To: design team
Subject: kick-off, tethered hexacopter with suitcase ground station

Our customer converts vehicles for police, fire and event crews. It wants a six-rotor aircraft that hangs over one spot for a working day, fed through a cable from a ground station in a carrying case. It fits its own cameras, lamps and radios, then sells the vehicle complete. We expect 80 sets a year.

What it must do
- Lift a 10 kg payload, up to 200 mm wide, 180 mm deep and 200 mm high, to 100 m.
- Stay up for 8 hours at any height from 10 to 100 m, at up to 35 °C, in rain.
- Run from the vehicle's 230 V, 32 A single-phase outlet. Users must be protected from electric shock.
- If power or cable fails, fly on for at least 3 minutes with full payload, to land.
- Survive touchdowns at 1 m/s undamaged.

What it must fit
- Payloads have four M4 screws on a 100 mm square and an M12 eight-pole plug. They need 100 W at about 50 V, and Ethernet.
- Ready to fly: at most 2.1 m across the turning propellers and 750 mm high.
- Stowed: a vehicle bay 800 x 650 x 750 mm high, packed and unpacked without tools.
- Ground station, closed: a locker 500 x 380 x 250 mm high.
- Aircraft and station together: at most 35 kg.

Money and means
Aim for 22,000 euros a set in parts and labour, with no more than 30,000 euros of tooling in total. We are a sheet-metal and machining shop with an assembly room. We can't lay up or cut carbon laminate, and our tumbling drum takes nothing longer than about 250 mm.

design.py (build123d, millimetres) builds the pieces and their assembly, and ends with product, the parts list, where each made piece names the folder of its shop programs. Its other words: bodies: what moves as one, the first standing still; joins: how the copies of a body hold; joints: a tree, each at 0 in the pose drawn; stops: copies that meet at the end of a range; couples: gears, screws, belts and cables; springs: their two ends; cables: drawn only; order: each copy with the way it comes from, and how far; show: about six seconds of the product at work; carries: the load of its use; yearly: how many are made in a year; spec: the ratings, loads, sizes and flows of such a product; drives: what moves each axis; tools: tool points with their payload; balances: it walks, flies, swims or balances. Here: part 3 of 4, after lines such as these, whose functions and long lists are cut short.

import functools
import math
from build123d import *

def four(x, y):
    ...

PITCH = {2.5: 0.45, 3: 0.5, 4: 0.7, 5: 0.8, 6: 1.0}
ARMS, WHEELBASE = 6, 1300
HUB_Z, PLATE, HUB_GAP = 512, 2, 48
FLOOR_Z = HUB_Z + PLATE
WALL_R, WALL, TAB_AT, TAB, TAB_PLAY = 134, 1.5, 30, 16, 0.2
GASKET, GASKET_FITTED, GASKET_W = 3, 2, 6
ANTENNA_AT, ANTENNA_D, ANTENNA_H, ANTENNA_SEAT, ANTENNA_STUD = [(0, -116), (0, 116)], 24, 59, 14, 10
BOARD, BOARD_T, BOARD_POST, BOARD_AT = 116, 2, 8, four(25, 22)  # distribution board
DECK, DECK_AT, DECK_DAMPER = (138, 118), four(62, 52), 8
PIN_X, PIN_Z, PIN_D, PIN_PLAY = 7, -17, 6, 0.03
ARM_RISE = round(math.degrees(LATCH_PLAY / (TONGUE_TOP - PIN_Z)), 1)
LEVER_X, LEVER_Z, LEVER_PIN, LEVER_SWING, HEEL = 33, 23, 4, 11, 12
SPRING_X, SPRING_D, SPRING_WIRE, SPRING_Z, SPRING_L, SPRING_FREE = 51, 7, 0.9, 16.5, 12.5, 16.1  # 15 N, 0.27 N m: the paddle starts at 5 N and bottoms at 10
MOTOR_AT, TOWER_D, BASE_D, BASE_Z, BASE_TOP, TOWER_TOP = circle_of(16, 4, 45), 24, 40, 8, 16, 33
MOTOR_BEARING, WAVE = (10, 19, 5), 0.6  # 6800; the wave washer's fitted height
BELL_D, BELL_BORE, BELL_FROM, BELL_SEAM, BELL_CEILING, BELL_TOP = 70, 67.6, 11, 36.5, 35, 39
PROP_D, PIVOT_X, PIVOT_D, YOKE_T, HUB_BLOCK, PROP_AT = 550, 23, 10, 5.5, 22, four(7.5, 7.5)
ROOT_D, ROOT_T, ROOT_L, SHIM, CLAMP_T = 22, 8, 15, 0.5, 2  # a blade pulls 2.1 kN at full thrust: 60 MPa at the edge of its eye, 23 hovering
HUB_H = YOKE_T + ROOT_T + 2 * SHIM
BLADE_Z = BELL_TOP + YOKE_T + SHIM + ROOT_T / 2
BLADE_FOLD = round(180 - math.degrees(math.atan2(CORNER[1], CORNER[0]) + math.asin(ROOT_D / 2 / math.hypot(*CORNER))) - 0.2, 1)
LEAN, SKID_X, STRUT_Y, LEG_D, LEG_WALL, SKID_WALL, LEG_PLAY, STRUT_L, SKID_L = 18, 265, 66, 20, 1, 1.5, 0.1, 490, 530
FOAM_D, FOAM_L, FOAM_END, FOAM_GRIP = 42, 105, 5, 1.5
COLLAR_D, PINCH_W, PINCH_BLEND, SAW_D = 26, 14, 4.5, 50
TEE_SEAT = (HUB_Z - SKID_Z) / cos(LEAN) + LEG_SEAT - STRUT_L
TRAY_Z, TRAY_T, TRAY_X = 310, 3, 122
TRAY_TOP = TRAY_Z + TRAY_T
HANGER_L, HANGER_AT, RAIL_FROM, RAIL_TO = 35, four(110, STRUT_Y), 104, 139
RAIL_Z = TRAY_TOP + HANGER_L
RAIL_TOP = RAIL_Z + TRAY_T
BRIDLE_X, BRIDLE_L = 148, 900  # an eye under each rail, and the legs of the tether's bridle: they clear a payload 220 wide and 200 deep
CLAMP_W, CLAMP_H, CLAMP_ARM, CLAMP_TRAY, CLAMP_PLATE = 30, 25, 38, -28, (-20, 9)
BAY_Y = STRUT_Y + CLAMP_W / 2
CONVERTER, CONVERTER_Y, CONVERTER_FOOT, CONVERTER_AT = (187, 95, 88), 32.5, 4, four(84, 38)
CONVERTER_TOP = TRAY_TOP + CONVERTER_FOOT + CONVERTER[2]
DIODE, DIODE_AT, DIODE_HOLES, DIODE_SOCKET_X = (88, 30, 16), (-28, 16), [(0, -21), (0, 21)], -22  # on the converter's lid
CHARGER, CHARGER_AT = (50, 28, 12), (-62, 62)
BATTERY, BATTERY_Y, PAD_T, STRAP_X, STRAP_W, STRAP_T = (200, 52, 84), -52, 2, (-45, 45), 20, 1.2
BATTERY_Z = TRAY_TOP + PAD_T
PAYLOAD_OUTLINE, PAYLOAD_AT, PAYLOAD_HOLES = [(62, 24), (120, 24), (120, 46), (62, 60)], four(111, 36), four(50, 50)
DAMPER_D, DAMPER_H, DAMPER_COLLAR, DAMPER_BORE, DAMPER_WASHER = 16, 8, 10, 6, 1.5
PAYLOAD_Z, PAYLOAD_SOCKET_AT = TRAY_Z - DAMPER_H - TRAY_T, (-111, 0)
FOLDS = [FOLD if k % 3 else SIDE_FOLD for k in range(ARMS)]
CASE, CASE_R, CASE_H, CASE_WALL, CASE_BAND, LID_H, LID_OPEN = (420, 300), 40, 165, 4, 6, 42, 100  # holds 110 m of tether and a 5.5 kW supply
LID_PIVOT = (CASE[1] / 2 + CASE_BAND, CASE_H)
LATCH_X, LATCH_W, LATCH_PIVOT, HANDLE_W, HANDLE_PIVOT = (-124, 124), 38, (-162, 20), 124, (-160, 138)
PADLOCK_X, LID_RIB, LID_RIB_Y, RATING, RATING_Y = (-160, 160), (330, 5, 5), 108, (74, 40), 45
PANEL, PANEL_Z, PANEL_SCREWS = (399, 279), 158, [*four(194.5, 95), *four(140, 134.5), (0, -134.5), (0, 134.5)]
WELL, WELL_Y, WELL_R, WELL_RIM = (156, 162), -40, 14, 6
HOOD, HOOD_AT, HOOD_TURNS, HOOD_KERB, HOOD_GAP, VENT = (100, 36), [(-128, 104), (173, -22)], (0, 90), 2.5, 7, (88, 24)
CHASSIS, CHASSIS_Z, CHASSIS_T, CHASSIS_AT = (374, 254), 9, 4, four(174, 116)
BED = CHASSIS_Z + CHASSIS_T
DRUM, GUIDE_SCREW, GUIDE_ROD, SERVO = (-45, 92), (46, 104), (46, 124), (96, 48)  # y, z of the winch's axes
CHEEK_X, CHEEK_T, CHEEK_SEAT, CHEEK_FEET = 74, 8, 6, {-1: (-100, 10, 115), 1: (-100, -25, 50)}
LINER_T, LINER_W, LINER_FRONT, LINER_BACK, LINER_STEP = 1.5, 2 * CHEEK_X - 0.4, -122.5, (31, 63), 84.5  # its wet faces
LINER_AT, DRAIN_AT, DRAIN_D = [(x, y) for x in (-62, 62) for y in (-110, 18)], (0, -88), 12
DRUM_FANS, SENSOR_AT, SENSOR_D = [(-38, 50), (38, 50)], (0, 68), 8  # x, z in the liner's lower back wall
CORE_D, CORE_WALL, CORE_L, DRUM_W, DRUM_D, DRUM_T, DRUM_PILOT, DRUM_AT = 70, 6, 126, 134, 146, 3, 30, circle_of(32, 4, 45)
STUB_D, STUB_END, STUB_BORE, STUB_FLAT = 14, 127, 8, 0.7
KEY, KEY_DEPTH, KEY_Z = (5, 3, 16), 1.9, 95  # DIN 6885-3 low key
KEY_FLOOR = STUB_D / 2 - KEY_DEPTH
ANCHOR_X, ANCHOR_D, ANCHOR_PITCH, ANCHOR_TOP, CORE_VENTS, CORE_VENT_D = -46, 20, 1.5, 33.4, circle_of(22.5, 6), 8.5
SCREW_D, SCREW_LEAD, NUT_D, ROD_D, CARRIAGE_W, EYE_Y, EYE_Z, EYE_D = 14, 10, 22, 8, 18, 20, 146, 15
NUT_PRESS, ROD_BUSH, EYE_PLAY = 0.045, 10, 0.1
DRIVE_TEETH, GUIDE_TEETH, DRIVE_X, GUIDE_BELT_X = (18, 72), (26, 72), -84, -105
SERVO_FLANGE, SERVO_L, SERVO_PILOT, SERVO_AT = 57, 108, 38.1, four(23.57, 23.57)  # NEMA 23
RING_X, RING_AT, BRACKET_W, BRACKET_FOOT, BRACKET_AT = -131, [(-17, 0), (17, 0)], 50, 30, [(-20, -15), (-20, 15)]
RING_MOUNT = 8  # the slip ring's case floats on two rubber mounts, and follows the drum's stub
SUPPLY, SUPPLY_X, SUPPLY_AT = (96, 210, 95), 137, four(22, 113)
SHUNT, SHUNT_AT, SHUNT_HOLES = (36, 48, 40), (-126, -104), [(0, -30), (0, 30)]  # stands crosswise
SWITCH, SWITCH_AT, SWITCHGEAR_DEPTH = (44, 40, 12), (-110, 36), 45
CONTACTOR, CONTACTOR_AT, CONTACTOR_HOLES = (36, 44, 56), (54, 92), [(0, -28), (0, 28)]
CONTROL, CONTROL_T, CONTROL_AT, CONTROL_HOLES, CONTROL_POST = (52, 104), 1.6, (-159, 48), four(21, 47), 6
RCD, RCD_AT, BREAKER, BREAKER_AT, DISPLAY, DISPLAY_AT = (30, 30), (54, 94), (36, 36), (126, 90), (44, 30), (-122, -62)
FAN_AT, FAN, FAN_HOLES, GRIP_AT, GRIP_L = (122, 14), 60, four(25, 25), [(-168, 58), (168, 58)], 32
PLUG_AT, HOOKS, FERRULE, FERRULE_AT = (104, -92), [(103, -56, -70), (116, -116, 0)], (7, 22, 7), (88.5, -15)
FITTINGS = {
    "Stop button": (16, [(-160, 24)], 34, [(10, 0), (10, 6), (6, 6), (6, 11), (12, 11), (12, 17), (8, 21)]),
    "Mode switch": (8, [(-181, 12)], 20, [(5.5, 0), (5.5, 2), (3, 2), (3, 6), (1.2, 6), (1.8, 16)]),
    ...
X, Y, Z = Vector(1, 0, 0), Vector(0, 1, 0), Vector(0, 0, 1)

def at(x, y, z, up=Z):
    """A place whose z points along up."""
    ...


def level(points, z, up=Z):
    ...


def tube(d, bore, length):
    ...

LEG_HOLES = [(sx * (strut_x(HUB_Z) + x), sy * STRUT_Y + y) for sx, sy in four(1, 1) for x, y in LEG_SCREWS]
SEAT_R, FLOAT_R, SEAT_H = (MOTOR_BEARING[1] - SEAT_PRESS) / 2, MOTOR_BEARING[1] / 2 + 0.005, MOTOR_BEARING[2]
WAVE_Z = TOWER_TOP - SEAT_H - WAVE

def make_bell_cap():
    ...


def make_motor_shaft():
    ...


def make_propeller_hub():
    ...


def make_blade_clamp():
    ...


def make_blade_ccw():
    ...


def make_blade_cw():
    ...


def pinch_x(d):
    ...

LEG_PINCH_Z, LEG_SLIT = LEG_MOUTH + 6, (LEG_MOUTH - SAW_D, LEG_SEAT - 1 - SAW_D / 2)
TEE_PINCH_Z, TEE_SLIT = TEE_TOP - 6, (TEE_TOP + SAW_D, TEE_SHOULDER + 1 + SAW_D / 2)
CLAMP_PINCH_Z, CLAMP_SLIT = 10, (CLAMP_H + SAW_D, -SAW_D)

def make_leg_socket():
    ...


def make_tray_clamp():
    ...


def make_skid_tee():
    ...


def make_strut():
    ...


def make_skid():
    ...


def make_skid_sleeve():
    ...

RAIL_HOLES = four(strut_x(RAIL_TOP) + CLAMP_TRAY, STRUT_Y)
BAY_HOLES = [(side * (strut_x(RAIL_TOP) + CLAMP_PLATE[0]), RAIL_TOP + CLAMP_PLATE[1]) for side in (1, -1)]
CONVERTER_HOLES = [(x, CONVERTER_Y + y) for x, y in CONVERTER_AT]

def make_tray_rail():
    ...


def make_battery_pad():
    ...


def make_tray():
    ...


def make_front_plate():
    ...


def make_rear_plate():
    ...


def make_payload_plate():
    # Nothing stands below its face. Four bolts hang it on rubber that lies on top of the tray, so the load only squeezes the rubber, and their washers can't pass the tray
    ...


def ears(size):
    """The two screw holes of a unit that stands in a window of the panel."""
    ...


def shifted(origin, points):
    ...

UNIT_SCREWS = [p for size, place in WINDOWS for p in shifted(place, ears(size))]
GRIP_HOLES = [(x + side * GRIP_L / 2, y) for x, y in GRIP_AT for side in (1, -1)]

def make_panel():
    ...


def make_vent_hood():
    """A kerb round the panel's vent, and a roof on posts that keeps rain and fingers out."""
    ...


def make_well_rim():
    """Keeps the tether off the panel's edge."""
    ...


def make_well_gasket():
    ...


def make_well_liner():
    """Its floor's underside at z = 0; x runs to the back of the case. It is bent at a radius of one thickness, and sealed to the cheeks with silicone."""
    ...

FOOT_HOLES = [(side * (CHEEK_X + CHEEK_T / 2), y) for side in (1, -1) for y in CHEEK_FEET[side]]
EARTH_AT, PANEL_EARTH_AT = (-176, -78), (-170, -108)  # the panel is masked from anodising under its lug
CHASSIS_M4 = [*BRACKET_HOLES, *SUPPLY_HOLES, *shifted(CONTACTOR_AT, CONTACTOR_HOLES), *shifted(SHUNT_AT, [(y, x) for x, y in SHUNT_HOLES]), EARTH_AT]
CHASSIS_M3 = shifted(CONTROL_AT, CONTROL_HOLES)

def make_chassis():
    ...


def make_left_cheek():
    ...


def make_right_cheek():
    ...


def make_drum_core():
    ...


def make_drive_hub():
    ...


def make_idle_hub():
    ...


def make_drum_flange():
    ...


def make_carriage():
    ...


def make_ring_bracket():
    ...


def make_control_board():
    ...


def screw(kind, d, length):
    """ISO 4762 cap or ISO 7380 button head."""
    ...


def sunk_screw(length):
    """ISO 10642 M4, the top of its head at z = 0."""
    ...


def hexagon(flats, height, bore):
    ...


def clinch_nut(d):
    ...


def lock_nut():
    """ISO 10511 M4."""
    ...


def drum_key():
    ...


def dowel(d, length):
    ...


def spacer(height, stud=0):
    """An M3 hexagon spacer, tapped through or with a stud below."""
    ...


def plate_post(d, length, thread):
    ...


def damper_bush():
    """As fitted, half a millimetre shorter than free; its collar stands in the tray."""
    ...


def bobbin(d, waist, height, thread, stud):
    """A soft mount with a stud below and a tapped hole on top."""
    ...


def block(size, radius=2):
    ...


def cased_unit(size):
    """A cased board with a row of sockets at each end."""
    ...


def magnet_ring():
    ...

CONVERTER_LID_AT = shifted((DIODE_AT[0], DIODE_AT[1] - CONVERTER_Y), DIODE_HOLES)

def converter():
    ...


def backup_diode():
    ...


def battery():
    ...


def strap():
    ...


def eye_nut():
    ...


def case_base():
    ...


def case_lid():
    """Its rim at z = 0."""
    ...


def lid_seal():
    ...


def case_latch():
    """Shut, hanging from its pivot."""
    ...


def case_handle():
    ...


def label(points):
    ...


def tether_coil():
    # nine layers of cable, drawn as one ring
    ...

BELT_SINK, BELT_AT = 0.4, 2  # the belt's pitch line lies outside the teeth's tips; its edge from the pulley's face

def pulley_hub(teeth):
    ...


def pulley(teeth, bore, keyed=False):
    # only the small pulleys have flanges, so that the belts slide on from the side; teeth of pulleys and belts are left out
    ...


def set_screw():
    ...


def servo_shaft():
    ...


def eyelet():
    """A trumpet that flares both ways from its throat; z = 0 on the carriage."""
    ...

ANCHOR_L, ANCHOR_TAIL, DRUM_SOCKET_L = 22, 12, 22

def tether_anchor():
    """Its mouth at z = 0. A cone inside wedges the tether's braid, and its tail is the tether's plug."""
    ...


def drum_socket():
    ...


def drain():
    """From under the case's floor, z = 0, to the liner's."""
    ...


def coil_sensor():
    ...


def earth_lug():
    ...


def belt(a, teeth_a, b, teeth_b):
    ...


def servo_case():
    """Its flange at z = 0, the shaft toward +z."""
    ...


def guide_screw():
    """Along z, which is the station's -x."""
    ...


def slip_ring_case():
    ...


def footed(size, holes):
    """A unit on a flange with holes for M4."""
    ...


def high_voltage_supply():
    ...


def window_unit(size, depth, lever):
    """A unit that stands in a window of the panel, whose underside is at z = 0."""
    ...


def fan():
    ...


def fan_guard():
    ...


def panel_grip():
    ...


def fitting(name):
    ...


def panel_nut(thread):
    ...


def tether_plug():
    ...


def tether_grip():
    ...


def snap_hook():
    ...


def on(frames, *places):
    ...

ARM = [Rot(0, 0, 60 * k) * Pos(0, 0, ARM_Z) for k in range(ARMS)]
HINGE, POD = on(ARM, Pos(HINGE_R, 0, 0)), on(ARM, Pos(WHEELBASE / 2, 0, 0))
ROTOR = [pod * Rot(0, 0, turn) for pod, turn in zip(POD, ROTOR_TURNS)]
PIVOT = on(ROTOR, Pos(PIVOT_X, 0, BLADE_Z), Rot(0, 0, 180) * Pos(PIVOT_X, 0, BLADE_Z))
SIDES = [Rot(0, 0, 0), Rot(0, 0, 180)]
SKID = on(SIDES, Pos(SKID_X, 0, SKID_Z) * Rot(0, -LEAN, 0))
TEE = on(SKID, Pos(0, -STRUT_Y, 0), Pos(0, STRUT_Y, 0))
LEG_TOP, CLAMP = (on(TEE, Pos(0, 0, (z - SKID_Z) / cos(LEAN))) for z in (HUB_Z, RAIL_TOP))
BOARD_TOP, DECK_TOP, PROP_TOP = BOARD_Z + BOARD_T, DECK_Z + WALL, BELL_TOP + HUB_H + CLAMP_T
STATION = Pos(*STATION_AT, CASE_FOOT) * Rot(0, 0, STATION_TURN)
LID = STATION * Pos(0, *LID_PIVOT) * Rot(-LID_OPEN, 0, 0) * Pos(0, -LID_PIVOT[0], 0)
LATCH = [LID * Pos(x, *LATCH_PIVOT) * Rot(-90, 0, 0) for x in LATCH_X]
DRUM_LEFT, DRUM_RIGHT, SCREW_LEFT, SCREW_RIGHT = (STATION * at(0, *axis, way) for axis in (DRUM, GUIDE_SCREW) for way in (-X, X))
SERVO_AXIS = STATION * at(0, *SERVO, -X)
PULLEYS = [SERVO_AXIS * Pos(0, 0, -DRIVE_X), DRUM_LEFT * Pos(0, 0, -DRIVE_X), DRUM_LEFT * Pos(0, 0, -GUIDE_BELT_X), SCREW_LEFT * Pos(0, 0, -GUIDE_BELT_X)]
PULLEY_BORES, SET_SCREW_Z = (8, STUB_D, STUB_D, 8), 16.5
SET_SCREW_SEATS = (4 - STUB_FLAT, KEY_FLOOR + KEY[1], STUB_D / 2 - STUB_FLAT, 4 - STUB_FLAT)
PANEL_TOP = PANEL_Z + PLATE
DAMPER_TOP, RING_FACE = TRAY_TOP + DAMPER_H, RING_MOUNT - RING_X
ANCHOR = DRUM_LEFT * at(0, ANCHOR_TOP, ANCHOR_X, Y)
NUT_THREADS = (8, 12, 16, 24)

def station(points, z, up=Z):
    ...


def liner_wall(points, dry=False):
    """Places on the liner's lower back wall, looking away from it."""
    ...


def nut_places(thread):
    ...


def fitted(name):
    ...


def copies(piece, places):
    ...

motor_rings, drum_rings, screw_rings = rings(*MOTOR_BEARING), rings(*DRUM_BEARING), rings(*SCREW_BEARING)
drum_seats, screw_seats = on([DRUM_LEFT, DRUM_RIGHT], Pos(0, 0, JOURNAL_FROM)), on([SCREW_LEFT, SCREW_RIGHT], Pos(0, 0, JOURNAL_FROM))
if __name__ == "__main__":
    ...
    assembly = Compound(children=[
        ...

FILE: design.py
        *copies(tube(12.8, 10.1, TOWER_TOP - BASE_Z - 2 * SEAT_H), on(POD, Pos(0, 0, BASE_Z + SEAT_H))),  # Bearing spacer
        *copies(tube(18.8, 15, WAVE), on(POD, Pos(0, 0, WAVE_Z))),  # Wave washer
        *copies(make_motor_shaft(), ROTOR),  # Motor shaft
        *copies(make_bell_cap(), ROTOR),  # Bell cap
        *copies(magnet_ring(), ROTOR),  # Magnet ring
        *copies(tube(12, 4.3, 1), on(POD, at(0, 0, BASE_Z, -Z))),  # Shaft washer
        *copies(screw("button", 4, 8), on(POD, at(0, 0, BASE_Z - 1, -Z))),  # Shaft screw
        *copies(make_propeller_hub(), on(ROTOR, Pos(0, 0, BELL_TOP))),  # Propeller hub
        *copies(tube(20, PIVOT_D + 0.2, SHIM), on(PIVOT, Pos(0, 0, -ROOT_T / 2 - SHIM), Pos(0, 0, ROOT_T / 2))),  # Friction washer
        *copies(make_blade_ccw(), [p for k, p in enumerate(PIVOT) if k // 2 % 2 == 0]),  # Blade CCW
        *copies(make_blade_cw(), [p for k, p in enumerate(PIVOT) if k // 2 % 2 == 1]),  # Blade CW
        *copies(make_blade_clamp(), on(ROTOR, Pos(0, 0, BELL_TOP + HUB_H))),  # Blade clamp
        *copies(screw("button", 3, 20), on(ROTOR, *level(PROP_AT, PROP_TOP))),  # Propeller screw
        *copies(screw("cap", 4, 14), on(PIVOT, Pos(0, 0, PROP_TOP - BLADE_Z))),  # Blade screw
        *copies(make_leg_socket(), LEG_TOP),  # Leg socket

        *copies(screw("button", 4, 8), level(LEG_HOLES, FLOOR_Z)),  # Leg screw
        *copies(make_strut(), on(TEE, Pos(0, 0, TEE_SEAT))),  # Strut
        *copies(make_tray_clamp(), CLAMP),  # Tray clamp
        *copies(make_skid_tee(), TEE),  # Skid tee
        *copies(screw("cap", 4, 14), on(LEG_TOP, at(-pinch_x(COLLAR_D), PINCH_W / 2, LEG_PINCH_Z, Y))),  # Leg pinch screw
        *copies(screw("cap", 4, 14), on(CLAMP, at(pinch_x(CLAMP_W), PINCH_W / 2, CLAMP_PINCH_Z, Y))),  # Tray pinch screw
        *copies(screw("cap", 4, 14), on(TEE, at(pinch_x(COLLAR_D), PINCH_W / 2, TEE_PINCH_Z, Y))),  # Tee pinch screw
        *copies(screw("cap", 4, 30), on(TEE, Pos(0, 0, TEE_SEAT))),  # Skid screw
        *copies(make_skid(), SKID),  # Skid
        *copies(make_skid_sleeve(), on(SKID, *[at(0, side * (SKID_L / 2 + FOAM_END - FOAM_L), 0, Y * side) for side in (1, -1)])),  # Skid sleeve
        Pos(0, 0, TRAY_Z) * make_tray(),  # Tray-1
        *copies(plate_post(8, HANGER_L, 4), level(HANGER_AT, TRAY_TOP)),  # Tray hanger
        *copies(make_tray_rail(), on(SIDES, Pos(0, 0, RAIL_Z))),  # Tray rail
        *copies(screw("button", 4, 10), level(HANGER_AT, TRAY_Z, -Z) + level(HANGER_AT, RAIL_TOP)),  # Hanger screw
        *copies(screw("button", 4, 12), level(RAIL_HOLES, RAIL_Z, -Z)),  # Rail screw
        Plane.XZ.offset(BAY_Y).location * make_front_plate(),  # Front plate-1
        Plane.XZ.offset(-BAY_Y - WALL).location * make_rear_plate(),  # Rear plate-1
        *copies(screw("button", 4, 8), [at(x, side * (BAY_Y + WALL), z, Y * side) for side in (-1, 1) for x, z in BAY_HOLES]),  # Bay screw
        Pos(0, CONVERTER_Y, TRAY_TOP) * converter(),  # Converter-1
        *copies(screw("button", 4, 10), level(CONVERTER_HOLES, TRAY_Z, -Z)),  # Converter screw
        Pos(*DIODE_AT, CONVERTER_TOP) * backup_diode(),  # Backup diode-1
        *copies(screw("button", 4, 8), level(shifted(DIODE_AT, DIODE_HOLES), CONVERTER_TOP + 2)),  # Diode screw
        Pos(*CHARGER_AT, CONVERTER_TOP) * cased_unit(CHARGER),  # Charger-1
        Pos(0, BATTERY_Y, TRAY_TOP) * make_battery_pad(),  # Battery pad-1
        Pos(0, BATTERY_Y, BATTERY_Z) * battery(),  # Battery-1
        *copies(strap(), [Pos(x, BATTERY_Y, TRAY_Z) for x in STRAP_X]),  # Battery strap
        *copies(eye_nut(), on(SIDES, at(BRIDLE_X, 0, RAIL_Z, -Z))),  # Tether eye
        *copies(screw("button", 6, 10), on(SIDES, Pos(BRIDLE_X, 0, RAIL_TOP))),  # Eye screw
        *copies(damper_bush(), level(PAYLOAD_AT, TRAY_TOP) + level(PAYLOAD_AT, TRAY_Z, -Z)),  # Payload damper
        *copies(tube(DAMPER_BORE, 4.2, 2 * DAMPER_H + TRAY_T), level(PAYLOAD_AT, PAYLOAD_Z + TRAY_T)),  # Damper sleeve
        *copies(tube(DAMPER_D, 4.3, DAMPER_WASHER), level(PAYLOAD_AT, DAMPER_TOP)),  # Damper washer
        Pos(0, 0, PAYLOAD_Z) * make_payload_plate(),  # Payload plate-1
        *copies(clinch_nut(4), level(PAYLOAD_HOLES, PAYLOAD_Z + TRAY_T)),  # Mounting nut
        *copies(sunk_screw(30), level(PAYLOAD_AT, PAYLOAD_Z, -Z)),  # Payload screw
        *copies(lock_nut(), level(PAYLOAD_AT, DAMPER_TOP + DAMPER_WASHER)),  # Payload nut
        at(*PAYLOAD_SOCKET_AT, TRAY_Z, -Z) * fitting("Data socket"),  # Payload socket-1
        Pos(*PAYLOAD_SOCKET_AT, TRAY_TOP) * panel_nut(12),  # Payload socket nut-1
        STATION * case_base(),  # Case-1
        LID * case_lid(),  # Case lid-1
        LID * Pos(0, 0, 3) * lid_seal(),  # Lid seal-1
        *copies(case_latch(), LATCH),  # Case latch
        STATION * Pos(0, *HANDLE_PIVOT) * case_handle(),  # Case handle-1
        LID * Pos(0, -22, LID_H - CASE_WALL) * label([(-23, 18), (23, 18), (0, -18)]),  # Warning sign-1
        LID * Pos(0, RATING_Y, LID_H - CASE_WALL) * label(four(RATING[0] / 2, RATING[1] / 2)),  # Rating plate-1
        STATION * Pos(0, 0, CHASSIS_Z) * make_chassis(),  # Chassis-1
        *copies(screw("button", 4, 10), station(CHASSIS_AT, BED)),  # Chassis screw
        STATION * Pos(-CHEEK_X, 0, 0) * make_left_cheek(),  # Left cheek-1
        STATION * Pos(CHEEK_X, 0, 0) * make_right_cheek(),  # Right cheek-1
        *copies(screw("button", 4, 10), station(FOOT_HOLES, CHASSIS_Z, -Z)),  # Cheek screw
        STATION * Pos(0, 0, BED) * Rot(0, 0, 90) * make_well_liner(),  # Well liner-1
        *copies(screw("button", 4, 6), station(LINER_AT, BED + LINER_T)),  # Liner screw
        *copies(fan(), liner_wall(DRUM_FANS, dry=True)),  # Drum fan
        *copies(screw("button", 3, 12), liner_wall([p for place in DRUM_FANS for p in shifted(place, FAN_HOLES)])),  # Drum fan screw
        *copies(coil_sensor(), liner_wall([SENSOR_AT])),  # Coil sensor
        *copies(panel_nut(SENSOR_D), liner_wall([SENSOR_AT], dry=True)),  # Sensor nut
        STATION * Pos(*DRAIN_AT, 0) * drain(),  # Drain-1
        *copies(drum_rings[1], drum_seats),  # Drum bearing outer ring
        *copies(drum_rings[0], drum_seats),  # Drum bearing inner ring
        *copies(screw_rings[1], screw_seats),  # Guide bearing outer ring
        *copies(screw_rings[0], screw_seats),  # Guide bearing inner ring
        DRUM_LEFT * make_drum_core(),  # Drum core-1
        DRUM_LEFT * make_drive_hub(),  # Drive hub-1
        DRUM_RIGHT * make_idle_hub(),  # Idle hub-1
        *copies(make_drum_flange(), on([DRUM_LEFT, DRUM_RIGHT], Pos(0, 0, DRUM_W / 2))),  # Drum flange
        *copies(screw("button", 3, 12), on([DRUM_LEFT, DRUM_RIGHT], *level(DRUM_AT, DRUM_W / 2 + DRUM_T))),  # Drum screw
        DRUM_LEFT * tether_coil(),  # Tether coil-1
        ANCHOR * tether_anchor(),  # Tether anchor-1
        ANCHOR * Pos(0, 0, 8 - ANCHOR_L) * drum_socket(),  # Drum socket-1
        SCREW_LEFT * guide_screw(),  # Reversing screw-1
        SCREW_LEFT * Pos(0, 0, -CARRIAGE_W / 2) * tube(NUT_D, SCREW_D + 0.1, CARRIAGE_W),  # Follower nut-1
        STATION * at(-CHEEK_X - CHEEK_SEAT, *GUIDE_ROD, X) * dowel(ROD_D, 2 * (CHEEK_X + CHEEK_SEAT) - 1),  # Guide rod-1
        STATION * make_carriage(),  # Carriage-1
        STATION * at(-CARRIAGE_W / 2, *GUIDE_ROD, X) * tube(ROD_BUSH + 0.04, ROD_D + 0.08, CARRIAGE_W),  # Rod bush-1
        STATION * Pos(0, EYE_Y, EYE_Z + 10) * eyelet(),  # Cable eye-1
        SERVO_AXIS * Pos(0, 0, CHEEK_X) * servo_case(),  # Winch servo-1
        SERVO_AXIS * Pos(0, 0, CHEEK_X) * servo_shaft(),  # Servo shaft-1
        *copies(screw("button", 4, 16), on([STATION], *[at(-CHEEK_X - CHEEK_T, y, z, -X) for y, z in shifted(SERVO, SERVO_AT)])),  # Servo screw
        PULLEYS[0] * pulley(DRIVE_TEETH[0], PULLEY_BORES[0]),  # Servo pulley-1
        DRUM_LEFT * Pos(KEY_FLOOR, 0, KEY_Z) * drum_key(),  # Drum key-1
        PULLEYS[1] * pulley(DRIVE_TEETH[1], PULLEY_BORES[1], keyed=True),  # Drum pulley-1
        PULLEYS[2] * pulley(GUIDE_TEETH[0], PULLEY_BORES[2]),  # Guide drive pulley-1
        PULLEYS[3] * pulley(GUIDE_TEETH[1], PULLEY_BORES[3]),  # Guide pulley-1
        *copies(set_screw(), [p * at(seat + 5, 0, SET_SCREW_Z, X) for p, seat in zip(PULLEYS, SET_SCREW_SEATS)]),  # Set screw
        STATION * Pos(DRIVE_X - BELT_AT, 0, 0) * belt(SERVO, DRIVE_TEETH[0], DRUM, DRIVE_TEETH[1]),  # Drive belt-1
        STATION * Pos(GUIDE_BELT_X - BELT_AT, 0, 0) * belt(DRUM, GUIDE_TEETH[0], GUIDE_SCREW, GUIDE_TEETH[1]),  # Guide belt-1
        STATION * Pos(RING_X, DRUM[0], BED) * make_ring_bracket(),  # Ring bracket-1
        *copies(bobbin(8, 7.5, RING_MOUNT, 3, 6), on([DRUM_LEFT], *level(RING_AT, -RING_X))),  # Ring mount
        DRUM_LEFT * Pos(0, 0, RING_FACE) * slip_ring_case(),  # Slip ring-1
        DRUM_LEFT * Pos(0, 0, STUB_END - 8) * dowel(STUB_BORE - 0.1, RING_MOUNT + 31),  # Slip ring rotor-1
        *copies(clinch_nut(3), on([DRUM_LEFT], *level(RING_AT, -RING_X - PLATE, -Z))),  # Ring nut
        *copies(screw("button", 3, 6), on([DRUM_LEFT], *level(RING_AT, RING_FACE + 2.5))),  # Ring screw
        STATION * Pos(SUPPLY_X, 0, BED) * high_voltage_supply(),  # High-voltage supply-1
        STATION * Pos(*CONTACTOR_AT, BED) * footed(CONTACTOR, CONTACTOR_HOLES),  # Contactor-1
        STATION * Pos(*SHUNT_AT, BED) * Rot(0, 0, 90) * footed(SHUNT, SHUNT_HOLES),  # Brake shunt-1
        *copies(earth_lug(), [STATION * Pos(*EARTH_AT, BED), STATION * Pos(*PANEL_EARTH_AT, PANEL_Z) * Rot(180, 0, 0)]),  # Earth lug
        STATION * Pos(*PANEL_EARTH_AT, PANEL_TOP) * screw("button", 4, 10),  # Earth screw-1
        STATION * at(*PANEL_EARTH_AT, PANEL_Z - 2, -Z) * hexagon(7, 3.2, 4),  # Earth nut-1
        *copies(screw("button", 4, 6), station(CHASSIS_M4, BED + 2)),  # Unit screw
        *copies(spacer(CONTROL_POST, 4), station(CHASSIS_M3, BED)),  # Control post
        STATION * Pos(*CONTROL_AT, BED + CONTROL_POST) * make_control_board(),  # Control board-1
        *copies(screw("button", 3, 6), station(CHASSIS_M3, BED + CONTROL_POST + CONTROL_T)),  # Control screw
        STATION * Pos(0, 0, PANEL_Z) * make_panel(),  # Panel-1
        *copies(screw("button", 3, 8), station(PANEL_SCREWS, PANEL_TOP)),  # Panel screw
        STATION * Pos(0, 0, PANEL_Z - GASKET) * make_well_gasket(),  # Well gasket-1
        STATION * Pos(0, WELL_Y, PANEL_TOP) * make_well_rim(),  # Well rim-1
        *copies(make_vent_hood(), [STATION * Pos(*place, PANEL_TOP) * Rot(0, 0, turn) for place, turn in zip(HOOD_AT, HOOD_TURNS)]),  # Vent hood
        STATION * at(*SWITCH_AT, PANEL_Z, -Z) * block(SWITCH),  # Data hub-1
        *fitted("Stop button"),  # Stop button
        *fitted("Mode switch"),  # Mode switch
        *fitted("Data socket"),  # Data socket
        *fitted("Mains inlet"),  # Mains inlet
        *fitted("Power button"),  # Power button
        *fitted("Tension knob"),  # Tension knob
        *copies(panel_nut(8), nut_places(8)),  # Panel nut M8
        *copies(panel_nut(12), nut_places(12)),  # Panel nut M12
        *copies(panel_nut(16), nut_places(16)),  # Panel nut M16
        *copies(panel_nut(24), nut_places(24)),  # Panel nut M24
        STATION * Pos(*RCD_AT, PANEL_Z) * window_unit(RCD, SWITCHGEAR_DEPTH, True),  # Residual-current switch-1
        STATION * Pos(*BREAKER_AT, PANEL_Z) * window_unit(BREAKER, SWITCHGEAR_DEPTH, True),  # Breaker-1
        STATION * Pos(*DISPLAY_AT, PANEL_Z) * window_unit(DISPLAY, 14, False),  # Display-1
        *copies(screw("button", 3, 8), station(UNIT_SCREWS, PANEL_TOP)),  # Switchgear screw
        STATION * Pos(*FAN_AT, PANEL_Z - 25) * fan(),  # Fan-1
        STATION * Pos(*FAN_AT, PANEL_TOP) * fan_guard(),  # Fan guard-1
        *copies(screw("button", 3, 12), station(shifted(FAN_AT, FAN_HOLES), PANEL_TOP + 1.6)),  # Fan screw
        *copies(panel_grip(), station(GRIP_AT, PANEL_TOP)),  # Panel grip
        *copies(screw("button", 3, 8), station(GRIP_HOLES, PANEL_Z, -Z)),  # Grip screw
        STATION * at(*PLUG_AT, PANEL_TOP + 9.5, X) * tether_plug(),  # Tether plug-1
        STATION * Pos(*FERRULE_AT, PANEL_TOP) * tether_grip(),  # Tether grip-1
        *copies(snap_hook(), [STATION * Pos(x, y, PANEL_TOP) * Rot(0, 0, turn) for x, y, turn in HOOKS]),  # Tether hook
    ])


# ================================================================ product
def point(frame, x=0, y=0, z=0):
    return [round(v, 3) for v in (frame * Pos(x, y, z)).position]


def way(frame, x, y, z):
    v = ((frame * Pos(x, y, z)).position - frame.position).normalized()
    return [round(c, 5) for c in v]


def nth(name, k, per=1):
    """The copies of a piece that belong to the k-th arm, leg or end."""
    return [f"{name}-{k * per + i + 1}" for i in range(per)]


def every(name, count):
    return nth(name, 0, count)


def one(*names):
    return [f"{name}-1" for name in names]


def each(k, *names):
    return [copy for name in names for copy in (nth(name, k) if isinstance(name, str) else nth(name[0], k, name[1]))]


def made(name, material, finish, **more):
    return {name: {"folder": name.lower().replace(" ", "_").replace("-", "_"), "material": material, "finish": finish, **more}}


def unit(name, finish, grams, *threads, **more):
    return {"bought": name, "finish": finish, "grams": grams, **({"threads": list(threads)} if threads else {}), **more}


def thread(d, start, end, male=False, pitch=None):
    return {"male": male, "d": d, "pitch": pitch or PITCH.get(d, 1), "from": list(start), "to": list(end)}


def tapped(d, points, z0, z1):
    return [thread(d, (x, y, z0), (x, y, z1)) for x, y in points]


def blades_of(k):
    return nth("Blade CW" if k % 2 else "Blade CCW", k // 2, 2)


ALU, STRONG, BLACK, CARBON = "aluminium 6061-T6", "aluminium 7075-T6", "#19191b anodised", "#232326 anodised"
WORLD = Pos(0, 0, 0)
pieces = {}
for name in ("Lower plate", "Upper plate", "Side wall", "Avionics deck", "Tray", "Tray rail", "Front plate", "Rear plate", "Payload plate", "Arm tube"):
    pieces |= made(name, ALU, CARBON)
for name in ("Strut", "Skid"):
    pieces |= made(name, STRONG, CARBON)
for name in ("Hinge block", "Arm socket", "Latch lever", "Propeller hub"):
    pieces |= made(name, STRONG, BLACK)
for name in ("Motor pod", "Pod cover", "Motor base", "Bell cap", "Blade clamp", "Leg socket", "Tray clamp", "Skid tee", "Panel", "Left cheek", "Right cheek",
             "Drum core", "Drive hub", "Idle hub", "Drum flange"):
    pieces |= made(name, ALU, BLACK)
for name, material, finish in [("Canopy", "PA12", "#2a2a2d paint"), ("Corner cap", "PA12", "#47474a paint"), ("Canopy gasket", "foam", "black foam"), ("Battery pad", "silicone", "black rubber"),
                               ("Skid sleeve", "foam", "#2c2c2e foam"), ("Well gasket", "foam", "black foam"), ("Well rim", "rubber EPDM", "#303034 rubber"), ("Vent hood", "PA12", "#2a2a2d paint"),
                               ("Well liner", "aluminium 5052-H32", BLACK),
                               ("Blade CCW", "PA6-GF30", "#39393c plastic"), ("Blade CW", "PA6-GF30", "#39393c plastic"), ("Hinge pin", "stainless steel 420", "stainless steel"),
                               ("Motor shaft", "stainless steel 303", "stainless steel"), ("Latch spring", "stainless steel 304", "stainless steel"), ("Chassis", ALU, "aluminium"),
                               ("Carriage", ALU, "#4f7a55 anodised"), ("Ring bracket", "aluminium 5052-H32", "aluminium"), ("Distribution board", "FR4", "green"),
                               ("Control board", "FR4", "green")]:
    pieces |= made(name, material, finish)
DARK_SCREWS = {"ISO7380 M3x5": ["Board screw", "Pod locating screw"], "ISO7380 M3x6": ["Deck screw", "Socket screw", "Control screw", "Ring screw"],
               "ISO7380 M3x8": ["Standoff screw", "Lower block screw", "Cover screw", "Panel screw", "Switchgear screw", "Grip screw"],
               "ISO7380 M3x12": ["Drum screw", "Fan screw", "Drum fan screw"], "ISO7380 M3x20": ["Propeller screw"], "ISO7380 M4x6": ["Unit screw", "Liner screw"],
               "ISO7380 M4x8": ["Shaft screw", "Leg screw", "Bay screw", "Diode screw"], "ISO7380 M4x10": ["Canopy screw", "Motor screw", "Converter screw", "Hanger screw", "Chassis screw", "Cheek screw", "Earth screw"],
               "ISO7380 M4x12": ["Rail screw"], "ISO7380 M4x16": ["Servo screw"], "ISO7380 M6x10": ["Eye screw"], "ISO4762 M3x8": ["Upper block screw"],
               "ISO4762 M3x14": ["Pod pinch screw"], "ISO4762 M4x30": ["Skid screw"], "ISO4026 M4x5": ["Set screw"], "ISO10642 M4x30": ["Payload screw"]}
BRIGHT_PARTS = {"ISO4762 M4x14": ["Blade screw", "Leg pinch screw", "Tray pinch screw", "Tee pinch screw"], "CLINCH M4": ["Clinch nut", "Mounting nut"], "ISO4032 M4": ["Earth nut"], "DIN6799 5": ["Hinge clip"],
                "CLINCH M3": ["Deck nut", "Ring nut"], "ISO10511 M4": ["Payload nut"], "BEARING 6800": ["Motor bearing outer ring", "Motor bearing inner ring"],
                "BEARING 6802": ["Drum bearing outer ring", "Drum bearing inner ring"], "BEARING 688": ["Guide bearing outer ring", "Guide bearing inner ring"]}
pieces |= {name: {"bought": size, "finish": "blackened steel", "material": "stainless steel 304"} for size, names in DARK_SCREWS.items() for name in names}
pieces |= {name: {"bought": size, "finish": "stainless steel"} for size, names in BRIGHT_PARTS.items() for name in names}
MOTOR, CASE_UNIT = "frameless outrunner motor 6215, 180 rpm/V, 50 V 2500 W", "protective case 420 x 300 x 207, polypropylene, with brass inserts"
SERVO_UNIT, SCREW_UNIT, RING_UNIT = "NEMA 23 servo motor 48 V 200 W 0.64 N m with driver, encoder and enable input", "self-reversing lead screw 14 x 10 with follower nut", "slip ring 2 x 10 A 1000 V"
pieces |= {
    "Hub standoff": unit("aluminium standoff M3 x 48", "#b02020 paint", 3.4, thread(3, (0, 0, 0), (0, 0, 9)), thread(3, (0, 0, HUB_GAP), (0, 0, HUB_GAP - 9))),
    "Tray hanger": unit("aluminium standoff M4 x 35", BLACK, 4.2, thread(4, (0, 0, 0), (0, 0, 9)), thread(4, (0, 0, HANGER_L), (0, 0, HANGER_L - 9))),
    "Grommet": unit("rubber grommet for a 14 mm hole in 2 mm", "black rubber", 0.7, material="rubber"),
    "Pod grommet": unit("slit rubber cable bush for an 18 mm hole", "black rubber", 1.5, material="rubber"),
    "Catch pin": unit("hardened stainless dowel pin ISO 8734 6 m6 x 40", "stainless steel", 8.8, material="stainless steel 420"),
    "Lever pin": unit("hardened stainless dowel pin ISO 8734 4 m6 x 16", "stainless steel", 1.6, material="stainless steel 420"),
    "Antenna": unit("helical GNSS antenna 24 x 59, bulkhead, with MMCX lead", "#19191b plastic", 22, thread(ANTENNA_STUD, (0, 0, 0), (0, 0, -9), True)),
    "Antenna seal": unit("EPDM sealing washer 10.4 x 24 x 1", "black rubber", 0.4, material="rubber EPDM"),
    "Radio antenna": unit("self-adhesive patch antenna 2.4 GHz, 50 x 30, with lead", "#19191b plastic", 14),
    "Antenna nut": unit("thin nut M10 x 1", "brass", 1.6, thread(ANTENNA_STUD, (0, 0, 0), (0, 0, 3))),
    "Board post": unit("brass spacer M3 x 8, tapped through", "brass", 1.3, thread(3, (0, 0, 0), (0, 0, BOARD_POST))),
    "Arm power socket": unit("XT60 board socket 60 A", "yellow plastic", 3.5),
    "Arm power plug": unit("XT60 plug 60 A", "yellow plastic", 3.5),
    "Supply socket": unit("QS10 board socket 180 A, 400 A for 10 s", "black plastic", 24),
    "Supply plug": unit("QS10 anti-spark plug 180 A, 400 A for 10 s", "black plastic", 26),
    "Deck damper": unit("silicone gel mount 8 x 8 M3, 1.5 N/mm", "#c8c8c0 rubber", 1.3, thread(3, (0, 0, 0), (0, 0, -6), True), thread(3, (0, 0, DECK_DAMPER), (0, 0, DECK_DAMPER - 5.5))),  # the deck's mode is 27 Hz
    "Ring mount": unit("rubber mount 8 x 8 M3", "black rubber", 1.5, thread(3, (0, 0, 0), (0, 0, -6), True), thread(3, (0, 0, RING_MOUNT), (0, 0, RING_MOUNT - 5.5))),
    "Flight controller": unit("flight controller 5 V 3 W with three inertial sensors, barometer and compass", "#303034 plastic", 60),
    "Positioning receiver": unit("two-antenna RTK receiver 5 V 1.5 W", "#50545a plastic", 45),
    "Radio": unit("data and control radio 5 V 2 W", "#50545a plastic", 35),
    "Hinge bush": unit("flanged polymer plain bearing 6 x 8 x 10", "#55585c plastic", 0.5),
    "Speed controller": unit("potted field-oriented speed controller 61 V 80 A, CAN, with regeneration limit set to 54 V", "#1c3a2a plastic", 70),
    "Phase plug": unit("MR60 three-pole plug 60 A", "yellow plastic", 5),
    "Bearing spacer": unit("ground bearing spacer 10.1 x 12.8 x 15", "stainless steel", 5.7, material="stainless steel 304"),
    "Wave washer": unit("wave washer 15 x 18.8 for a 6800 bearing, 1.6 high free, 20 N at 0.6", "stainless steel", 0.2, material="stainless spring steel 301"),
    "Stator": unit(MOTOR, "copper", 185),
    "Magnet ring": unit(MOTOR, "#19191b paint", 92),
    "Shaft washer": unit("washer ISO 7093 M4", "stainless steel", 0.8),
    "Friction washer": unit("nylon friction washer 10.2 x 20 x 0.5", "black plastic", 0.1, material="PA6"),
    "Converter": unit("tether converter 680-800 V to 50 V 5000 W, 97 %, IP54, with fan, input voltmeter 0.1 % and power-line modem", "#262628 paint", 1750, *tapped(4, CONVERTER_AT, 0, 8),
                      *tapped(4, CONVERTER_LID_AT, CONVERTER_TOP - TRAY_TOP, CONVERTER_TOP - TRAY_TOP - 8)),
    "Battery": unit("lithium polymer battery 12S 44.4 V 8 Ah 40 C with protection, 175 A fuse, thermistor and balance plug", "#242426 plastic", 2200),
    "Backup diode": unit("potted ideal-diode module 60 V 200 A, 400 A for 10 s, with QS10 socket", "#262628 paint", 95),
    "Charger": unit("potted 12S balance charger, 50 V in, 1 A to 49.2 V, with thermistor input and CAN", "#262628 plastic", 30),
    "Battery strap": unit("hook-and-loop strap 20 mm", "black fabric", 8, material="fabric"),
    "Tether eye": unit("eye nut DIN 582 M6", "stainless steel", 25, thread(6, (0, 0, 0), (0, 0, 8.5))),
    "Payload damper": unit("half of a two-piece rubber mount 16 x 8.5, 45 Shore A", "black rubber", 1.7, material="rubber NR"),
    "Damper sleeve": unit("spacer sleeve 6 x 4.2 x 19", "stainless steel", 2.2, material="stainless steel 304"),
    "Damper washer": unit("washer 4.3 x 16 x 1.5", "stainless steel", 2.2, material="stainless steel 304"),
    "Payload socket": unit("panel socket M12, 8 poles, 60 V 4 A and Ethernet", "nickel", 12, thread(12, (0, 0, 0), (0, 0, -9), True)),
    "Payload socket nut": unit("panel nut M12 x 1", "nickel", 2.4, thread(12, (0, 0, 0), (0, 0, 3))),
    "Case": unit(CASE_UNIT, "#252528 plastic", 1550, *tapped(4, CHASSIS_AT, CHASSIS_Z, CHASSIS_Z - 7), *tapped(3, PANEL_SCREWS, PANEL_Z, PANEL_Z - 7)),
    "Case lid": unit(CASE_UNIT, "#19191c plastic", 830),
    "Case latch": unit(CASE_UNIT, "#5a6070 plastic", 15),
    "Case handle": unit(CASE_UNIT, "#303034 plastic", 45),
    "Lid seal": unit("sponge rubber strip 3.6 x 4.3, joined", "black rubber", 12, material="foam"),
    "Warning sign": unit("self-adhesive high-voltage warning sign", "#e8c81c plastic", 0.5),
    "Rating plate": unit("self-adhesive rating plate 74 x 40", "#d8d0a8 paint", 4),
    "Tether coil": unit("tether cable 3.6 mm, 2 x 0.62 mm2 1000 V 7 A, fluoroplastic for 200 C, aramid braid, 110 m, wound", "#b8ac38 plastic", 1700),
    "Tether anchor": unit("screw-in wedge anchor M20 x 1.5 for 3.6 mm cable, 1000 N, with swivelling 1000 V 10 A plug", "stainless steel", 28,
                          thread(ANCHOR_D, (0, 0, 0), (0, 0, -10), True, ANCHOR_PITCH)),
    "Drum socket": unit("push-pull cable socket 12 mm, 1000 V 10 A, IP67", "nickel", 12),
    "Drum fan": unit("fan 60 x 25, 48 V 6 W, IP68", "black plastic", 70, *tapped(3, FAN_HOLES, 25, 0)),
    "Coil sensor": unit("infrared thermometer M8, 5 V 0.02 W, I2C, IP67", "nickel", 9, thread(SENSOR_D, (0, 0, 0), (0, 0, -10), True)),
    "Sensor nut": unit("panel nut M8 x 1", "nickel", 1.6, thread(SENSOR_D, (0, 0, 0), (0, 0, 3))),
    "Drain": unit("rubber drain tube for 12 mm holes", "black rubber", 1.5, material="rubber EPDM"),
    "Brake shunt": unit("shunt regulator for a 48 V rail, clamps at 54 V, with 100 W resistor", "aluminium", 150),
    "Data hub": unit("eight-port Ethernet module 48 V 2.5 W", "#303034 plastic", 30),
    "Reversing screw": unit(SCREW_UNIT, "steel", 190),
    "Follower nut": unit(SCREW_UNIT, "bronze", 35),
    "Guide rod": unit("hardened ground shaft 8 h6 x 159", "steel", 63),
    "Rod bush": unit("polymer plain bearing 8 x 10 x 18", "#55585c plastic", 0.6),
    "Drum key": unit("parallel key DIN 6885-3 5 x 3 x 16", "steel", 1.8),
    "Cable eye": unit("polished ceramic trumpet guide, throat 6, R33", "#4f7a55 plastic", 22, material="ceramic"),
    "Winch servo": unit(SERVO_UNIT, "#19191b paint", 1170, *tapped(4, SERVO_AT, 0, -10)),
    "Servo shaft": unit(SERVO_UNIT, "steel", 26),
    "Drive belt": unit("toothed belt HTD 435-3M-9", "black rubber", 10, material="rubber"),
    "Guide belt": unit("toothed belt HTD 336-3M-9", "black rubber", 8, material="rubber"),
    "Slip ring": unit(RING_UNIT, "black plastic", 45),
    "Slip ring rotor": unit(RING_UNIT, "brass", 10),
    "High-voltage supply": unit("isolated power supply 230 V to 800 V 5500 W, potted, IP65, with fan in a finned duct, separately fed and fused 48 V 300 W auxiliary output, "
                                "bleed resistors, insulation monitor, output volt- and ammeter 0.1 % and power-line modem", "aluminium", 4600),
    "Contactor": unit("contactor 2-pole 230 V 32 A, coil 48 V", "#8a8d90 plastic", 190),
    "Earth lug": unit("earth terminal lug M4", "brass", 3),
    "Control post": unit("brass standoff M3 x 6, male and female", "brass", 1.2, thread(3, (0, 0, 0), (0, 0, -4), True), thread(3, (0, 0, CONTROL_POST), (0, 0, 1))),
    "Residual-current switch": unit("residual-current switch 230 V 40 A 30 mA, panel mount", "white plastic", 130, *tapped(3, ears(RCD), 0, -8)),
    "Breaker": unit("circuit breaker 2-pole 230 V 32 A, panel mount", "white plastic", 150, *tapped(3, ears(BREAKER), 0, -8)),
    "Display": unit("display module 5 V 0.3 W", "#101410 plastic", 25, *tapped(3, ears(DISPLAY), 0, -8)),
    "Fan": unit("fan 60 x 25, 48 V 6 W, IP68", "black plastic", 70, *tapped(3, FAN_HOLES, 25, 0)),
    "Fan guard": unit("fan guard 60 mm", "chrome", 10),
    "Panel grip": unit("panel handle 32 mm centres", "aluminium", 14, *tapped(3, [(GRIP_L / 2, 0), (-GRIP_L / 2, 0)], 0, 8)),
    "Tether plug": unit("circular locking plug 16 mm, 1000 V 10 A", "nickel", 30),
    "Tether grip": unit("cable grip for 3.6 mm cable, 600 N, with two-leg steel bridle", "stainless steel", 7),
    "Tether hook": unit("snap hook 46 mm", "stainless steel", 12),
}
for name, teeth, bore in zip(("Servo pulley", "Drum pulley", "Guide drive pulley", "Guide pulley"), DRIVE_TEETH + GUIDE_TEETH, PULLEY_BORES):
    pieces[name] = unit(f"timing pulley HTD 3M, {teeth} teeth, bore {bore}", "aluminium", round(6 + teeth**2 / 42), thread(4, (pulley_hub(teeth), 0, SET_SCREW_Z), (bore / 2, 0, SET_SCREW_Z)))
for name, sold, finish, grams in [("Stop button", "latching emergency stop button 16 mm, 250 V 3 A", "#c0281e plastic", 22), ("Mode switch", "toggle switch 8 mm, 30 V 2 A", "chrome", 7),
                                  ("Data socket", "panel socket M12, 4 poles, Ethernet", "nickel", 12), ("Mains inlet", "locking mains inlet 230 V 32 A with earth", "#202022 plastic", 40),
                                  ("Power button", "lit push button 16 mm, 30 V 2 A", "#c0281e plastic", 14), ("Tension knob", "potentiometer 10k with knob", "aluminium", 16)]:
    pieces[name] = unit(sold, finish, grams, thread(FITTINGS[name][0], (0, 0, 0), (0, 0, -9), True))
for size in NUT_THREADS:
    pieces[f"Panel nut M{size}"] = unit(f"panel nut M{size} x 1", "nickel", size / 5, thread(size, (0, 0, 0), (0, 0, 3)))

bodies, joints, stops, springs, drives, joins = {"frame": one("Lower plate")}, [], [], [], [], []


def joint(name, base, frame, where, axis, members, kind="hinge", **more):
    bodies[name] = members
    joints.append({"name": name, "type": kind, "on": base, "moves": name, "at": point(frame, *where), "axis": way(frame, *axis), **more})


def stop(name, value, a, b):
    stops.append({"joint": name, "at": value, "between": [a, b]})


def join(how, first, others):
    joins.extend([first, other, how] for other in others)

# Neighbouring rotors turn opposite ways, so that the aircraft holds its heading. Each lifts 40 N at 4,250 rpm, 1.1 N m and 12 A; 110 N at 7,000 rpm.
# With 10 kg, 100 m of tether and the winch's pull each lifts 46 N, at 1.3 N m and 15 A. Folded, the aircraft stands on its skids.
for k in range(ARMS):
    n = k + 1
    arm, latch, rotor, folded = f"arm {n}", f"latch {n}", f"rotor {n}", {f"blade {n}a": 90, f"blade {n}b": -90}
    joint(arm, "frame", HINGE[k], (PIN_X, 0, PIN_Z), (0, 1, 0),
          each(k, "Arm socket", ("Hinge bush", 2), "Latch spring", "Lever pin", "Arm tube", "Socket screw", "Motor pod", "Pod grommet", "Pod locating screw", ("Pod pinch screw", 2), "Pod cover",
               ("Cover screw", 3), "Speed controller", "Phase plug", "Motor base", ("Motor screw", 4), "Stator", "Wave washer", ("Motor bearing outer ring", 2)),
          range=[-ARM_RISE, FOLDS[k]], after={latch: LEVER_SWING, **folded}, holds_by=[f"Latch lever-{n}", f"Catch pin-{n}"])
    joint(latch, arm, HINGE[k], (LEVER_X, 0, LEVER_Z), (0, 1, 0), each(k, "Latch lever"), range=[0, LEVER_SWING])
    joint(rotor, arm, POD[k], (0, 0, BELL_TOP), (0, 0, -1 if k % 2 else 1),
          each(k, "Bell cap", "Motor shaft", "Magnet ring", ("Motor bearing inner ring", 2), "Bearing spacer", "Shaft washer", "Shaft screw", "Propeller hub", ("Friction washer", 4), "Blade clamp",
               ("Propeller screw", 4), ("Blade screw", 2)))
    for i, (name, copy) in enumerate(zip(folded, blades_of(k))):
        joint(name, rotor, PIVOT[2 * k + i], (0, 0, 0), (0, 0, 1), [copy], range=[-BLADE_FOLD, BLADE_FOLD], holds_by=[f"Friction washer-{4 * k + 2 * i + 2}", copy])
        for end in (-BLADE_FOLD, BLADE_FOLD):
            stop(name, end, copy, f"Propeller hub-{n}")
    stop(arm, -ARM_RISE, f"Arm socket-{n}", f"Hinge block-{n}")
    stop(arm, FOLDS[k], *((f"Arm socket-{n}", f"Hinge block-{n}") if k % 3 else (f"Cover screw-{3 * k + 1}", f"Skid-{k // 3 + 1}")))
    for end in (0, LEVER_SWING):
        stop(latch, end, f"Latch lever-{n}", f"Arm socket-{n}")
    springs.append({"copy": f"Latch spring-{n}", "from": [arm, point(HINGE[k], SPRING_X, 0, SPRING_Z)], "to": [latch, point(HINGE[k], SPRING_X, 0, SPRING_Z + SPRING_L)]})
    drives.append({"joint": rotor, "by": each(k, "Stator", "Magnet ring"), "rated": 1.4, "peak": 3, "speed": 42000, "brake": False})
    join("glue", f"Hinge block-{n}", each(k, "Catch pin"))  # the latch's pins are bonded, so that the 7075 round them stands free of stress
    join("press", f"Arm socket-{n}", each(k, ("Hinge bush", 2)))
    join("glue", f"Arm socket-{n}", each(k, "Arm tube", "Lever pin"))
    join("clamp", f"Motor pod-{n}", each(k, "Arm tube"))
    join("press", f"Motor pod-{n}", each(k, "Pod grommet"))
    join("glue", f"Pod cover-{n}", each(k, "Speed controller"))
    join("press", f"Speed controller-{n}", each(k, "Phase plug"))
    join("glue", f"Motor base-{n}", each(k, "Stator"))
    join("press", f"Motor base-{n}", [f"Motor bearing outer ring-{2 * k + 1}"])  # with retaining compound, for a warm motor
    join("press", f"Motor shaft-{n}", each(k, "Bell cap"))
    join("glue", f"Bell cap-{n}", each(k, "Magnet ring"))
    join("glue", f"Motor shaft-{n}", each(k, "Shaft screw"))  # this and the next two: medium thread-locker
    join("glue", f"Bell cap-{n}", nth("Propeller screw", k, 4))
    join("glue", f"Propeller hub-{n}", nth("Blade screw", k, 2))
    join("solder", "Distribution board-1", each(k, "Arm power socket"))
    join("press", f"Arm power socket-{n}", each(k, "Arm power plug"))  # plugs are held by their sprung contacts and pull off by hand
for k in range(4):
    join("clamp", f"Strut-{k + 1}", each(k, "Leg socket", "Tray clamp", "Skid tee"))
for k in range(2):
    join("press", f"Skid-{k + 1}", nth("Skid sleeve", k, 2))
    join("solder", "Distribution board-1", each(k, "Supply socket"))
    join("press", f"Supply socket-{k + 1}", each(k, "Supply plug"))
    join("press", ("Left cheek-1", "Right cheek-1")[k], each(k, "Drum bearing outer ring", "Guide bearing outer ring"))
    join("press", ("Drive hub-1", "Idle hub-1")[k], each(k, "Drum bearing inner ring"))
    join("press", "Reversing screw-1", each(k, "Guide bearing inner ring"))
    join("tie", f"Battery strap-{k + 1}", one("Battery", "Tray"))  # closed by hook and loop
# Set screws and all the aircraft's screws in metal are set with medium thread-locker; only the rotors' are listed
join("press", "Upper plate-1", every("Clinch nut", 2) + every("Deck nut", 4))
join("press", "Payload plate-1", every("Mounting nut", 4))
join("press", "Backup diode-1", ["Supply plug-3"])
join("glue", "Converter-1", one("Charger"))
join("glue", "Lower plate-1", one("Radio antenna"))
join("glue", "Panel-1", [*one("Well gasket", "Well rim", "Data hub"), *every("Vent hood", 2)])
join("press", "Case-1", one("Drain"))
join("press", "Tether anchor-1", one("Drum socket"))
join("press", "Ring bracket-1", every("Ring nut", 2))
join("glue", "Canopy-1", one("Canopy gasket"))
join("snap", "Upper plate-1", one("Canopy"))
join("glue", "Tray-1", one("Battery pad"))
join("glue", "Upper plate-1", every("Corner cap", ARMS))  # caps and avionics sit on foam tape, and peel off for service
join("glue", "Avionics deck-1", one("Flight controller", "Positioning receiver", "Radio"))
join("glue", "Case lid-1", one("Lid seal", "Warning sign", "Rating plate"))
join("press", "Carriage-1", one("Follower nut", "Rod bush"))
join("glue", "Carriage-1", one("Cable eye"))
join("glue", "Left cheek-1", one("Guide rod"))  # its other end floats in the right cheek
join("glue", "Drive hub-1", one("Slip ring rotor"))  # with silicone, which lets go for service
join("linked", "Drum core-1", one("Tether coil"))
join("rests", "Panel-1", [*one("Tether plug", "Tether grip"), *every("Tether hook", 2)])

GUIDE_TRAVEL = CHEEK_X - CARRIAGE_W / 2
joint("drum", "frame", DRUM_LEFT, (0, 0, 0), (0, 0, 1), [*one("Drum core", "Drive hub", "Idle hub", "Tether coil", "Tether anchor", "Drum socket", "Drum key", "Drum pulley", "Guide drive pulley", "Slip ring rotor"), *every("Drum flange", 2),
                                                        *every("Drum screw", 8), *every("Drum bearing inner ring", 2), "Set screw-2", "Set screw-3"])
joint("servo", "frame", SERVO_AXIS, (0, 0, CHEEK_X), (0, 0, 1), one("Servo shaft", "Servo pulley", "Set screw"))
joint("guide screw", "frame", SCREW_LEFT, (0, 0, 0), (0, 0, 1), [*one("Reversing screw", "Guide pulley"), *every("Guide bearing inner ring", 2), "Set screw-4"])
# The screw's crossed thread turns the carriage round 1 mm short of each cheek, once a layer; it is listed as one stroke from cheek to cheek
joint("guide", "frame", SCREW_LEFT, (0, 0, 0), (0, 0, 1), one("Carriage", "Follower nut", "Rod bush", "Cable eye"), "slide", range=[-GUIDE_TRAVEL, GUIDE_TRAVEL])
stop("guide", GUIDE_TRAVEL, "Carriage-1", "Left cheek-1")
stop("guide", -GUIDE_TRAVEL, "Carriage-1", "Right cheek-1")
joint("lid", "frame", STATION, (0, *LID_PIVOT), (1, 0, 0), one("Case lid", "Lid seal", "Warning sign", "Rating plate"), range=[0, LID_OPEN], holds_by="hand")
for end in (0, LID_OPEN):
    stop("lid", end, "Case lid-1", "Case-1")
for k in range(2):
    joint(f"case latch {k + 1}", "lid", LATCH[k], (0, 0, 0), (1, 0, 0), nth("Case latch", k), range=[0, 90], after={"lid": LID_OPEN}, holds_by="hand")
    stop(f"case latch {k + 1}", 0, f"Case latch-{k + 1}", "Case lid-1")
    stop(f"case latch {k + 1}", 90, f"Case latch-{k + 1}", "Case-1")
joint("handle", "frame", STATION, (0, *HANDLE_PIVOT), (1, 0, 0), one("Case handle"), slack=True, holds_by="hand")
drives.append({"joint": "drum", "by": one("Winch servo", "Servo shaft"), "rated": 2.4, "peak": 7, "speed": 2400, "brake": False})
couples = [{"follows": "servo", "drive": "drum", "between": one("Servo pulley", "Drum pulley"), "belt": "Drive belt-1"},
           {"follows": "guide screw", "drive": "drum", "between": one("Guide pulley", "Guide drive pulley"), "belt": "Guide belt-1"},
           {"follows": "guide", "drive": "guide screw", "ratio": -SCREW_LEAD / 360, "between": one("Follower nut", "Reversing screw"), "unit": True}]


def put(names, frame=WORLD, side=(0, 0, 1), travel=40, **more):
    return {"put": [names] if isinstance(names, str) else names, "from": way(frame, *side), "travel": travel, **more}


def group(name, first, *steps):
    return {"group": name, "steps": [{"put": [first] if isinstance(first, str) else first}, *steps]}


BELOW, OUT, LEFT, RIGHT, FRONT, BACK = (0, 0, -1), (1, 0, 0), (-1, 0, 0), (1, 0, 0), (0, -1, 0), (0, 1, 0)


def arm_steps(k):
    n, f, bearing = k + 1, ARM[k], lambda i: [f"Motor bearing {ring} ring-{2 * k + i}" for ring in ("outer", "inner")]
    return [group(f"bell {n}", f"Bell cap-{n}", put(nth("Motor shaft", k)), put(nth("Magnet ring", k), side=BELOW)),
            group(f"motor {n}", f"Motor base-{n}", put(bearing(1), side=BELOW), put(nth("Bearing spacer", k)), put(nth("Wave washer", k)), put(bearing(2)), put(nth("Stator", k)),
                  put(f"@bell {n}"), put(nth("Shaft washer", k), side=BELOW),
                  put(nth("Shaft screw", k), side=BELOW)),
            group(f"controller {n}", f"Pod cover-{n}", put(nth("Speed controller", k)), put(nth("Phase plug", k), f, OUT, 15)),  # plugged while the cover hangs on the motor's leads
            group(f"pod {n}", f"Motor pod-{n}", put(f"@motor {n}"), put(nth("Motor screw", k, 4), side=BELOW), put(f"@controller {n}", side=BELOW), put(nth("Cover screw", k, 3), side=BELOW),
                  put(nth("Pod grommet", k), f, LEFT, 60)),  # the slit bush is laid round the arm's leads once their plug has passed
            group(f"arm {n}", f"Arm socket-{n}", put(f"Hinge bush-{2 * k + 1}", f, BACK), put(f"Hinge bush-{2 * k + 2}", f, FRONT), put(nth("Arm tube", k), f, OUT, 60),
                  put(nth("Socket screw", k)), put(nth("Latch spring", k)), put(nth("Latch lever", k)), put(nth("Lever pin", k), f, BACK), put(f"@pod {n}", f, OUT, 60),
                  put(nth("Pod locating screw", k), side=BELOW), put(nth("Pod pinch screw", k, 2), f, BACK)),
            put(f"@arm {n}", f, OUT), put(nth("Hinge pin", k), f, BACK, 50), put(nth("Hinge clip", k), f, LEFT, 12), put(nth("Catch pin", k), f, BACK, 45)]


def propeller_steps(k):
    washers = nth("Friction washer", k, 4)
    return [group(f"propeller {k + 1}", f"Propeller hub-{k + 1}", put(washers[::2]), put(blades_of(k)), put(washers[1::2]), put(nth("Blade clamp", k)), put(nth("Blade screw", k, 2))),
            put(f"@propeller {k + 1}"), put(nth("Propeller screw", k, 4))]


def skid_steps(k):
    f, tees, sleeves = SKID[k], nth("Skid tee", k, 2), nth("Skid sleeve", k, 2)
    return [group(f"skid {k + 1}", f"Skid-{k + 1}", put(tees[0], f, FRONT, 220), put(tees[1], f, BACK, 220), put(nth("Skid screw", k, 2), f, travel=65), put(sleeves[0], f, BACK, 110),
                  put(sleeves[1], f, FRONT, 110), put(nth("Tee pinch screw", k, 2), f, BACK, 20)), put(f"@skid {k + 1}", f, BELOW)]


def winch_bearings(k):
    return [put([f"{name} bearing {ring} ring-{k + 1}" for ring in ("outer", "inner")], STATION, (RIGHT, LEFT)[k]) for name in ("Drum", "Guide")]


S = STATION
order = [
    {"put": one("Lower plate")}, put(every("Grommet", 2), travel=10), put("Radio antenna-1", side=BELOW),
    *[step for k in range(2) for step in (group(f"leg socket {2 * k + 1}", f"Leg socket-{2 * k + 1}", put(f"Leg pinch screw-{2 * k + 1}", SKID[k], BACK, 20)),
                                          group(f"leg socket {2 * k + 2}", f"Leg socket-{2 * k + 2}", put(f"Leg pinch screw-{2 * k + 2}", SKID[k], BACK, 20)))],
    *[put(f"@leg socket {k + 1}", side=BELOW) for k in range(4)], put(every("Leg screw", 12)),
    put(every("Hub standoff", 6)), put(nth("Standoff screw", 0, 6), side=BELOW), put(every("Board post", 4)), put(nth("Board screw", 0, 4), side=BELOW),
    group("distribution", "Distribution board-1", put(every("Arm power socket", 6)), put(every("Supply socket", 2), side=BELOW)),
    put("@distribution", travel=70), put(nth("Board screw", 1, 4)), put(every("Hinge block", 6)), put(every("Lower block screw", 24), side=BELOW), put(every("Side wall", 6), travel=55),
    group("upper plate", "Upper plate-1", put(every("Clinch nut", 2) + every("Deck nut", 4), side=BELOW)), put("@upper plate"), put(every("Upper block screw", 24)), put(nth("Standoff screw", 1, 6)),
    *[step for k in range(2) for step in (put(nth("Strut", k, 2), SKID[k], BELOW), put(nth("Tray clamp", k, 2), SKID[k], BELOW, 360), put(nth("Tray pinch screw", k, 2), SKID[k], BACK, 20))],
    group("payload plate", "Payload plate-1", put(every("Mounting nut", 4)), put(every("Payload screw", 4), side=BELOW), put(every("Damper sleeve", 4)), put(nth("Payload damper", 1, 4))),
    *[group(f"rail {k + 1}", f"Tray rail-{k + 1}", put(nth("Tether eye", k), side=BELOW), put(nth("Eye screw", k))) for k in range(2)],
    group("tray", "Tray-1", put("Payload socket-1", side=BELOW), put("Payload socket nut-1"), put(every("Tray hanger", 4)), put(nth("Hanger screw", 0, 4), side=BELOW),
          put("Converter-1", travel=60), put(every("Converter screw", 4), side=BELOW), put("@payload plate", side=BELOW), put(nth("Payload damper", 0, 4)), put(every("Damper washer", 4)),
          put(every("Payload nut", 4)), put("@rail 1", side=RIGHT), put("@rail 2"), put(nth("Hanger screw", 1, 4)), put(one("Backup diode", "Charger")), put(every("Diode screw", 2)),
          put("Battery pad-1", travel=60), put("Battery-1", travel=90), {"put": every("Battery strap", 2), "in_place": "threaded"}),
    put("@tray", side=BELOW, travel=100), put(every("Rail screw", 4), side=BELOW), put(every("Supply plug", 2), side=BELOW, travel=15), put("Supply plug-3", travel=15),
    put("Front plate-1", side=FRONT), {"put": one("Rear plate"), "path": [[0, 0, -4], [0, 40, 0]]}, put(nth("Bay screw", 0, 2), side=FRONT), put(nth("Bay screw", 1, 2), side=BACK),
    *[step for k in range(2) for step in skid_steps(k)],
    *[step for k in range(ARMS) for step in arm_steps(k)],
    put(every("Arm power plug", 6)), put(every("Corner cap", 6)), put(every("Deck damper", 4)),
    group("avionics", "Avionics deck-1", put(one("Flight controller", "Positioning receiver", "Radio"))), put("@avionics"), put(every("Deck screw", 4)),
    group("canopy", "Canopy-1", put("Canopy gasket-1", side=BELOW), put(every("Antenna seal", 2)), put(every("Antenna", 2)), put(every("Antenna nut", 2), side=BELOW)), put("@canopy", travel=60), put(every("Canopy screw", 2)),
    *[step for k in range(ARMS) for step in propeller_steps(k)],
    group("anchor", "Tether anchor-1", put("Drum socket-1", ANCHOR, BELOW, 15)),
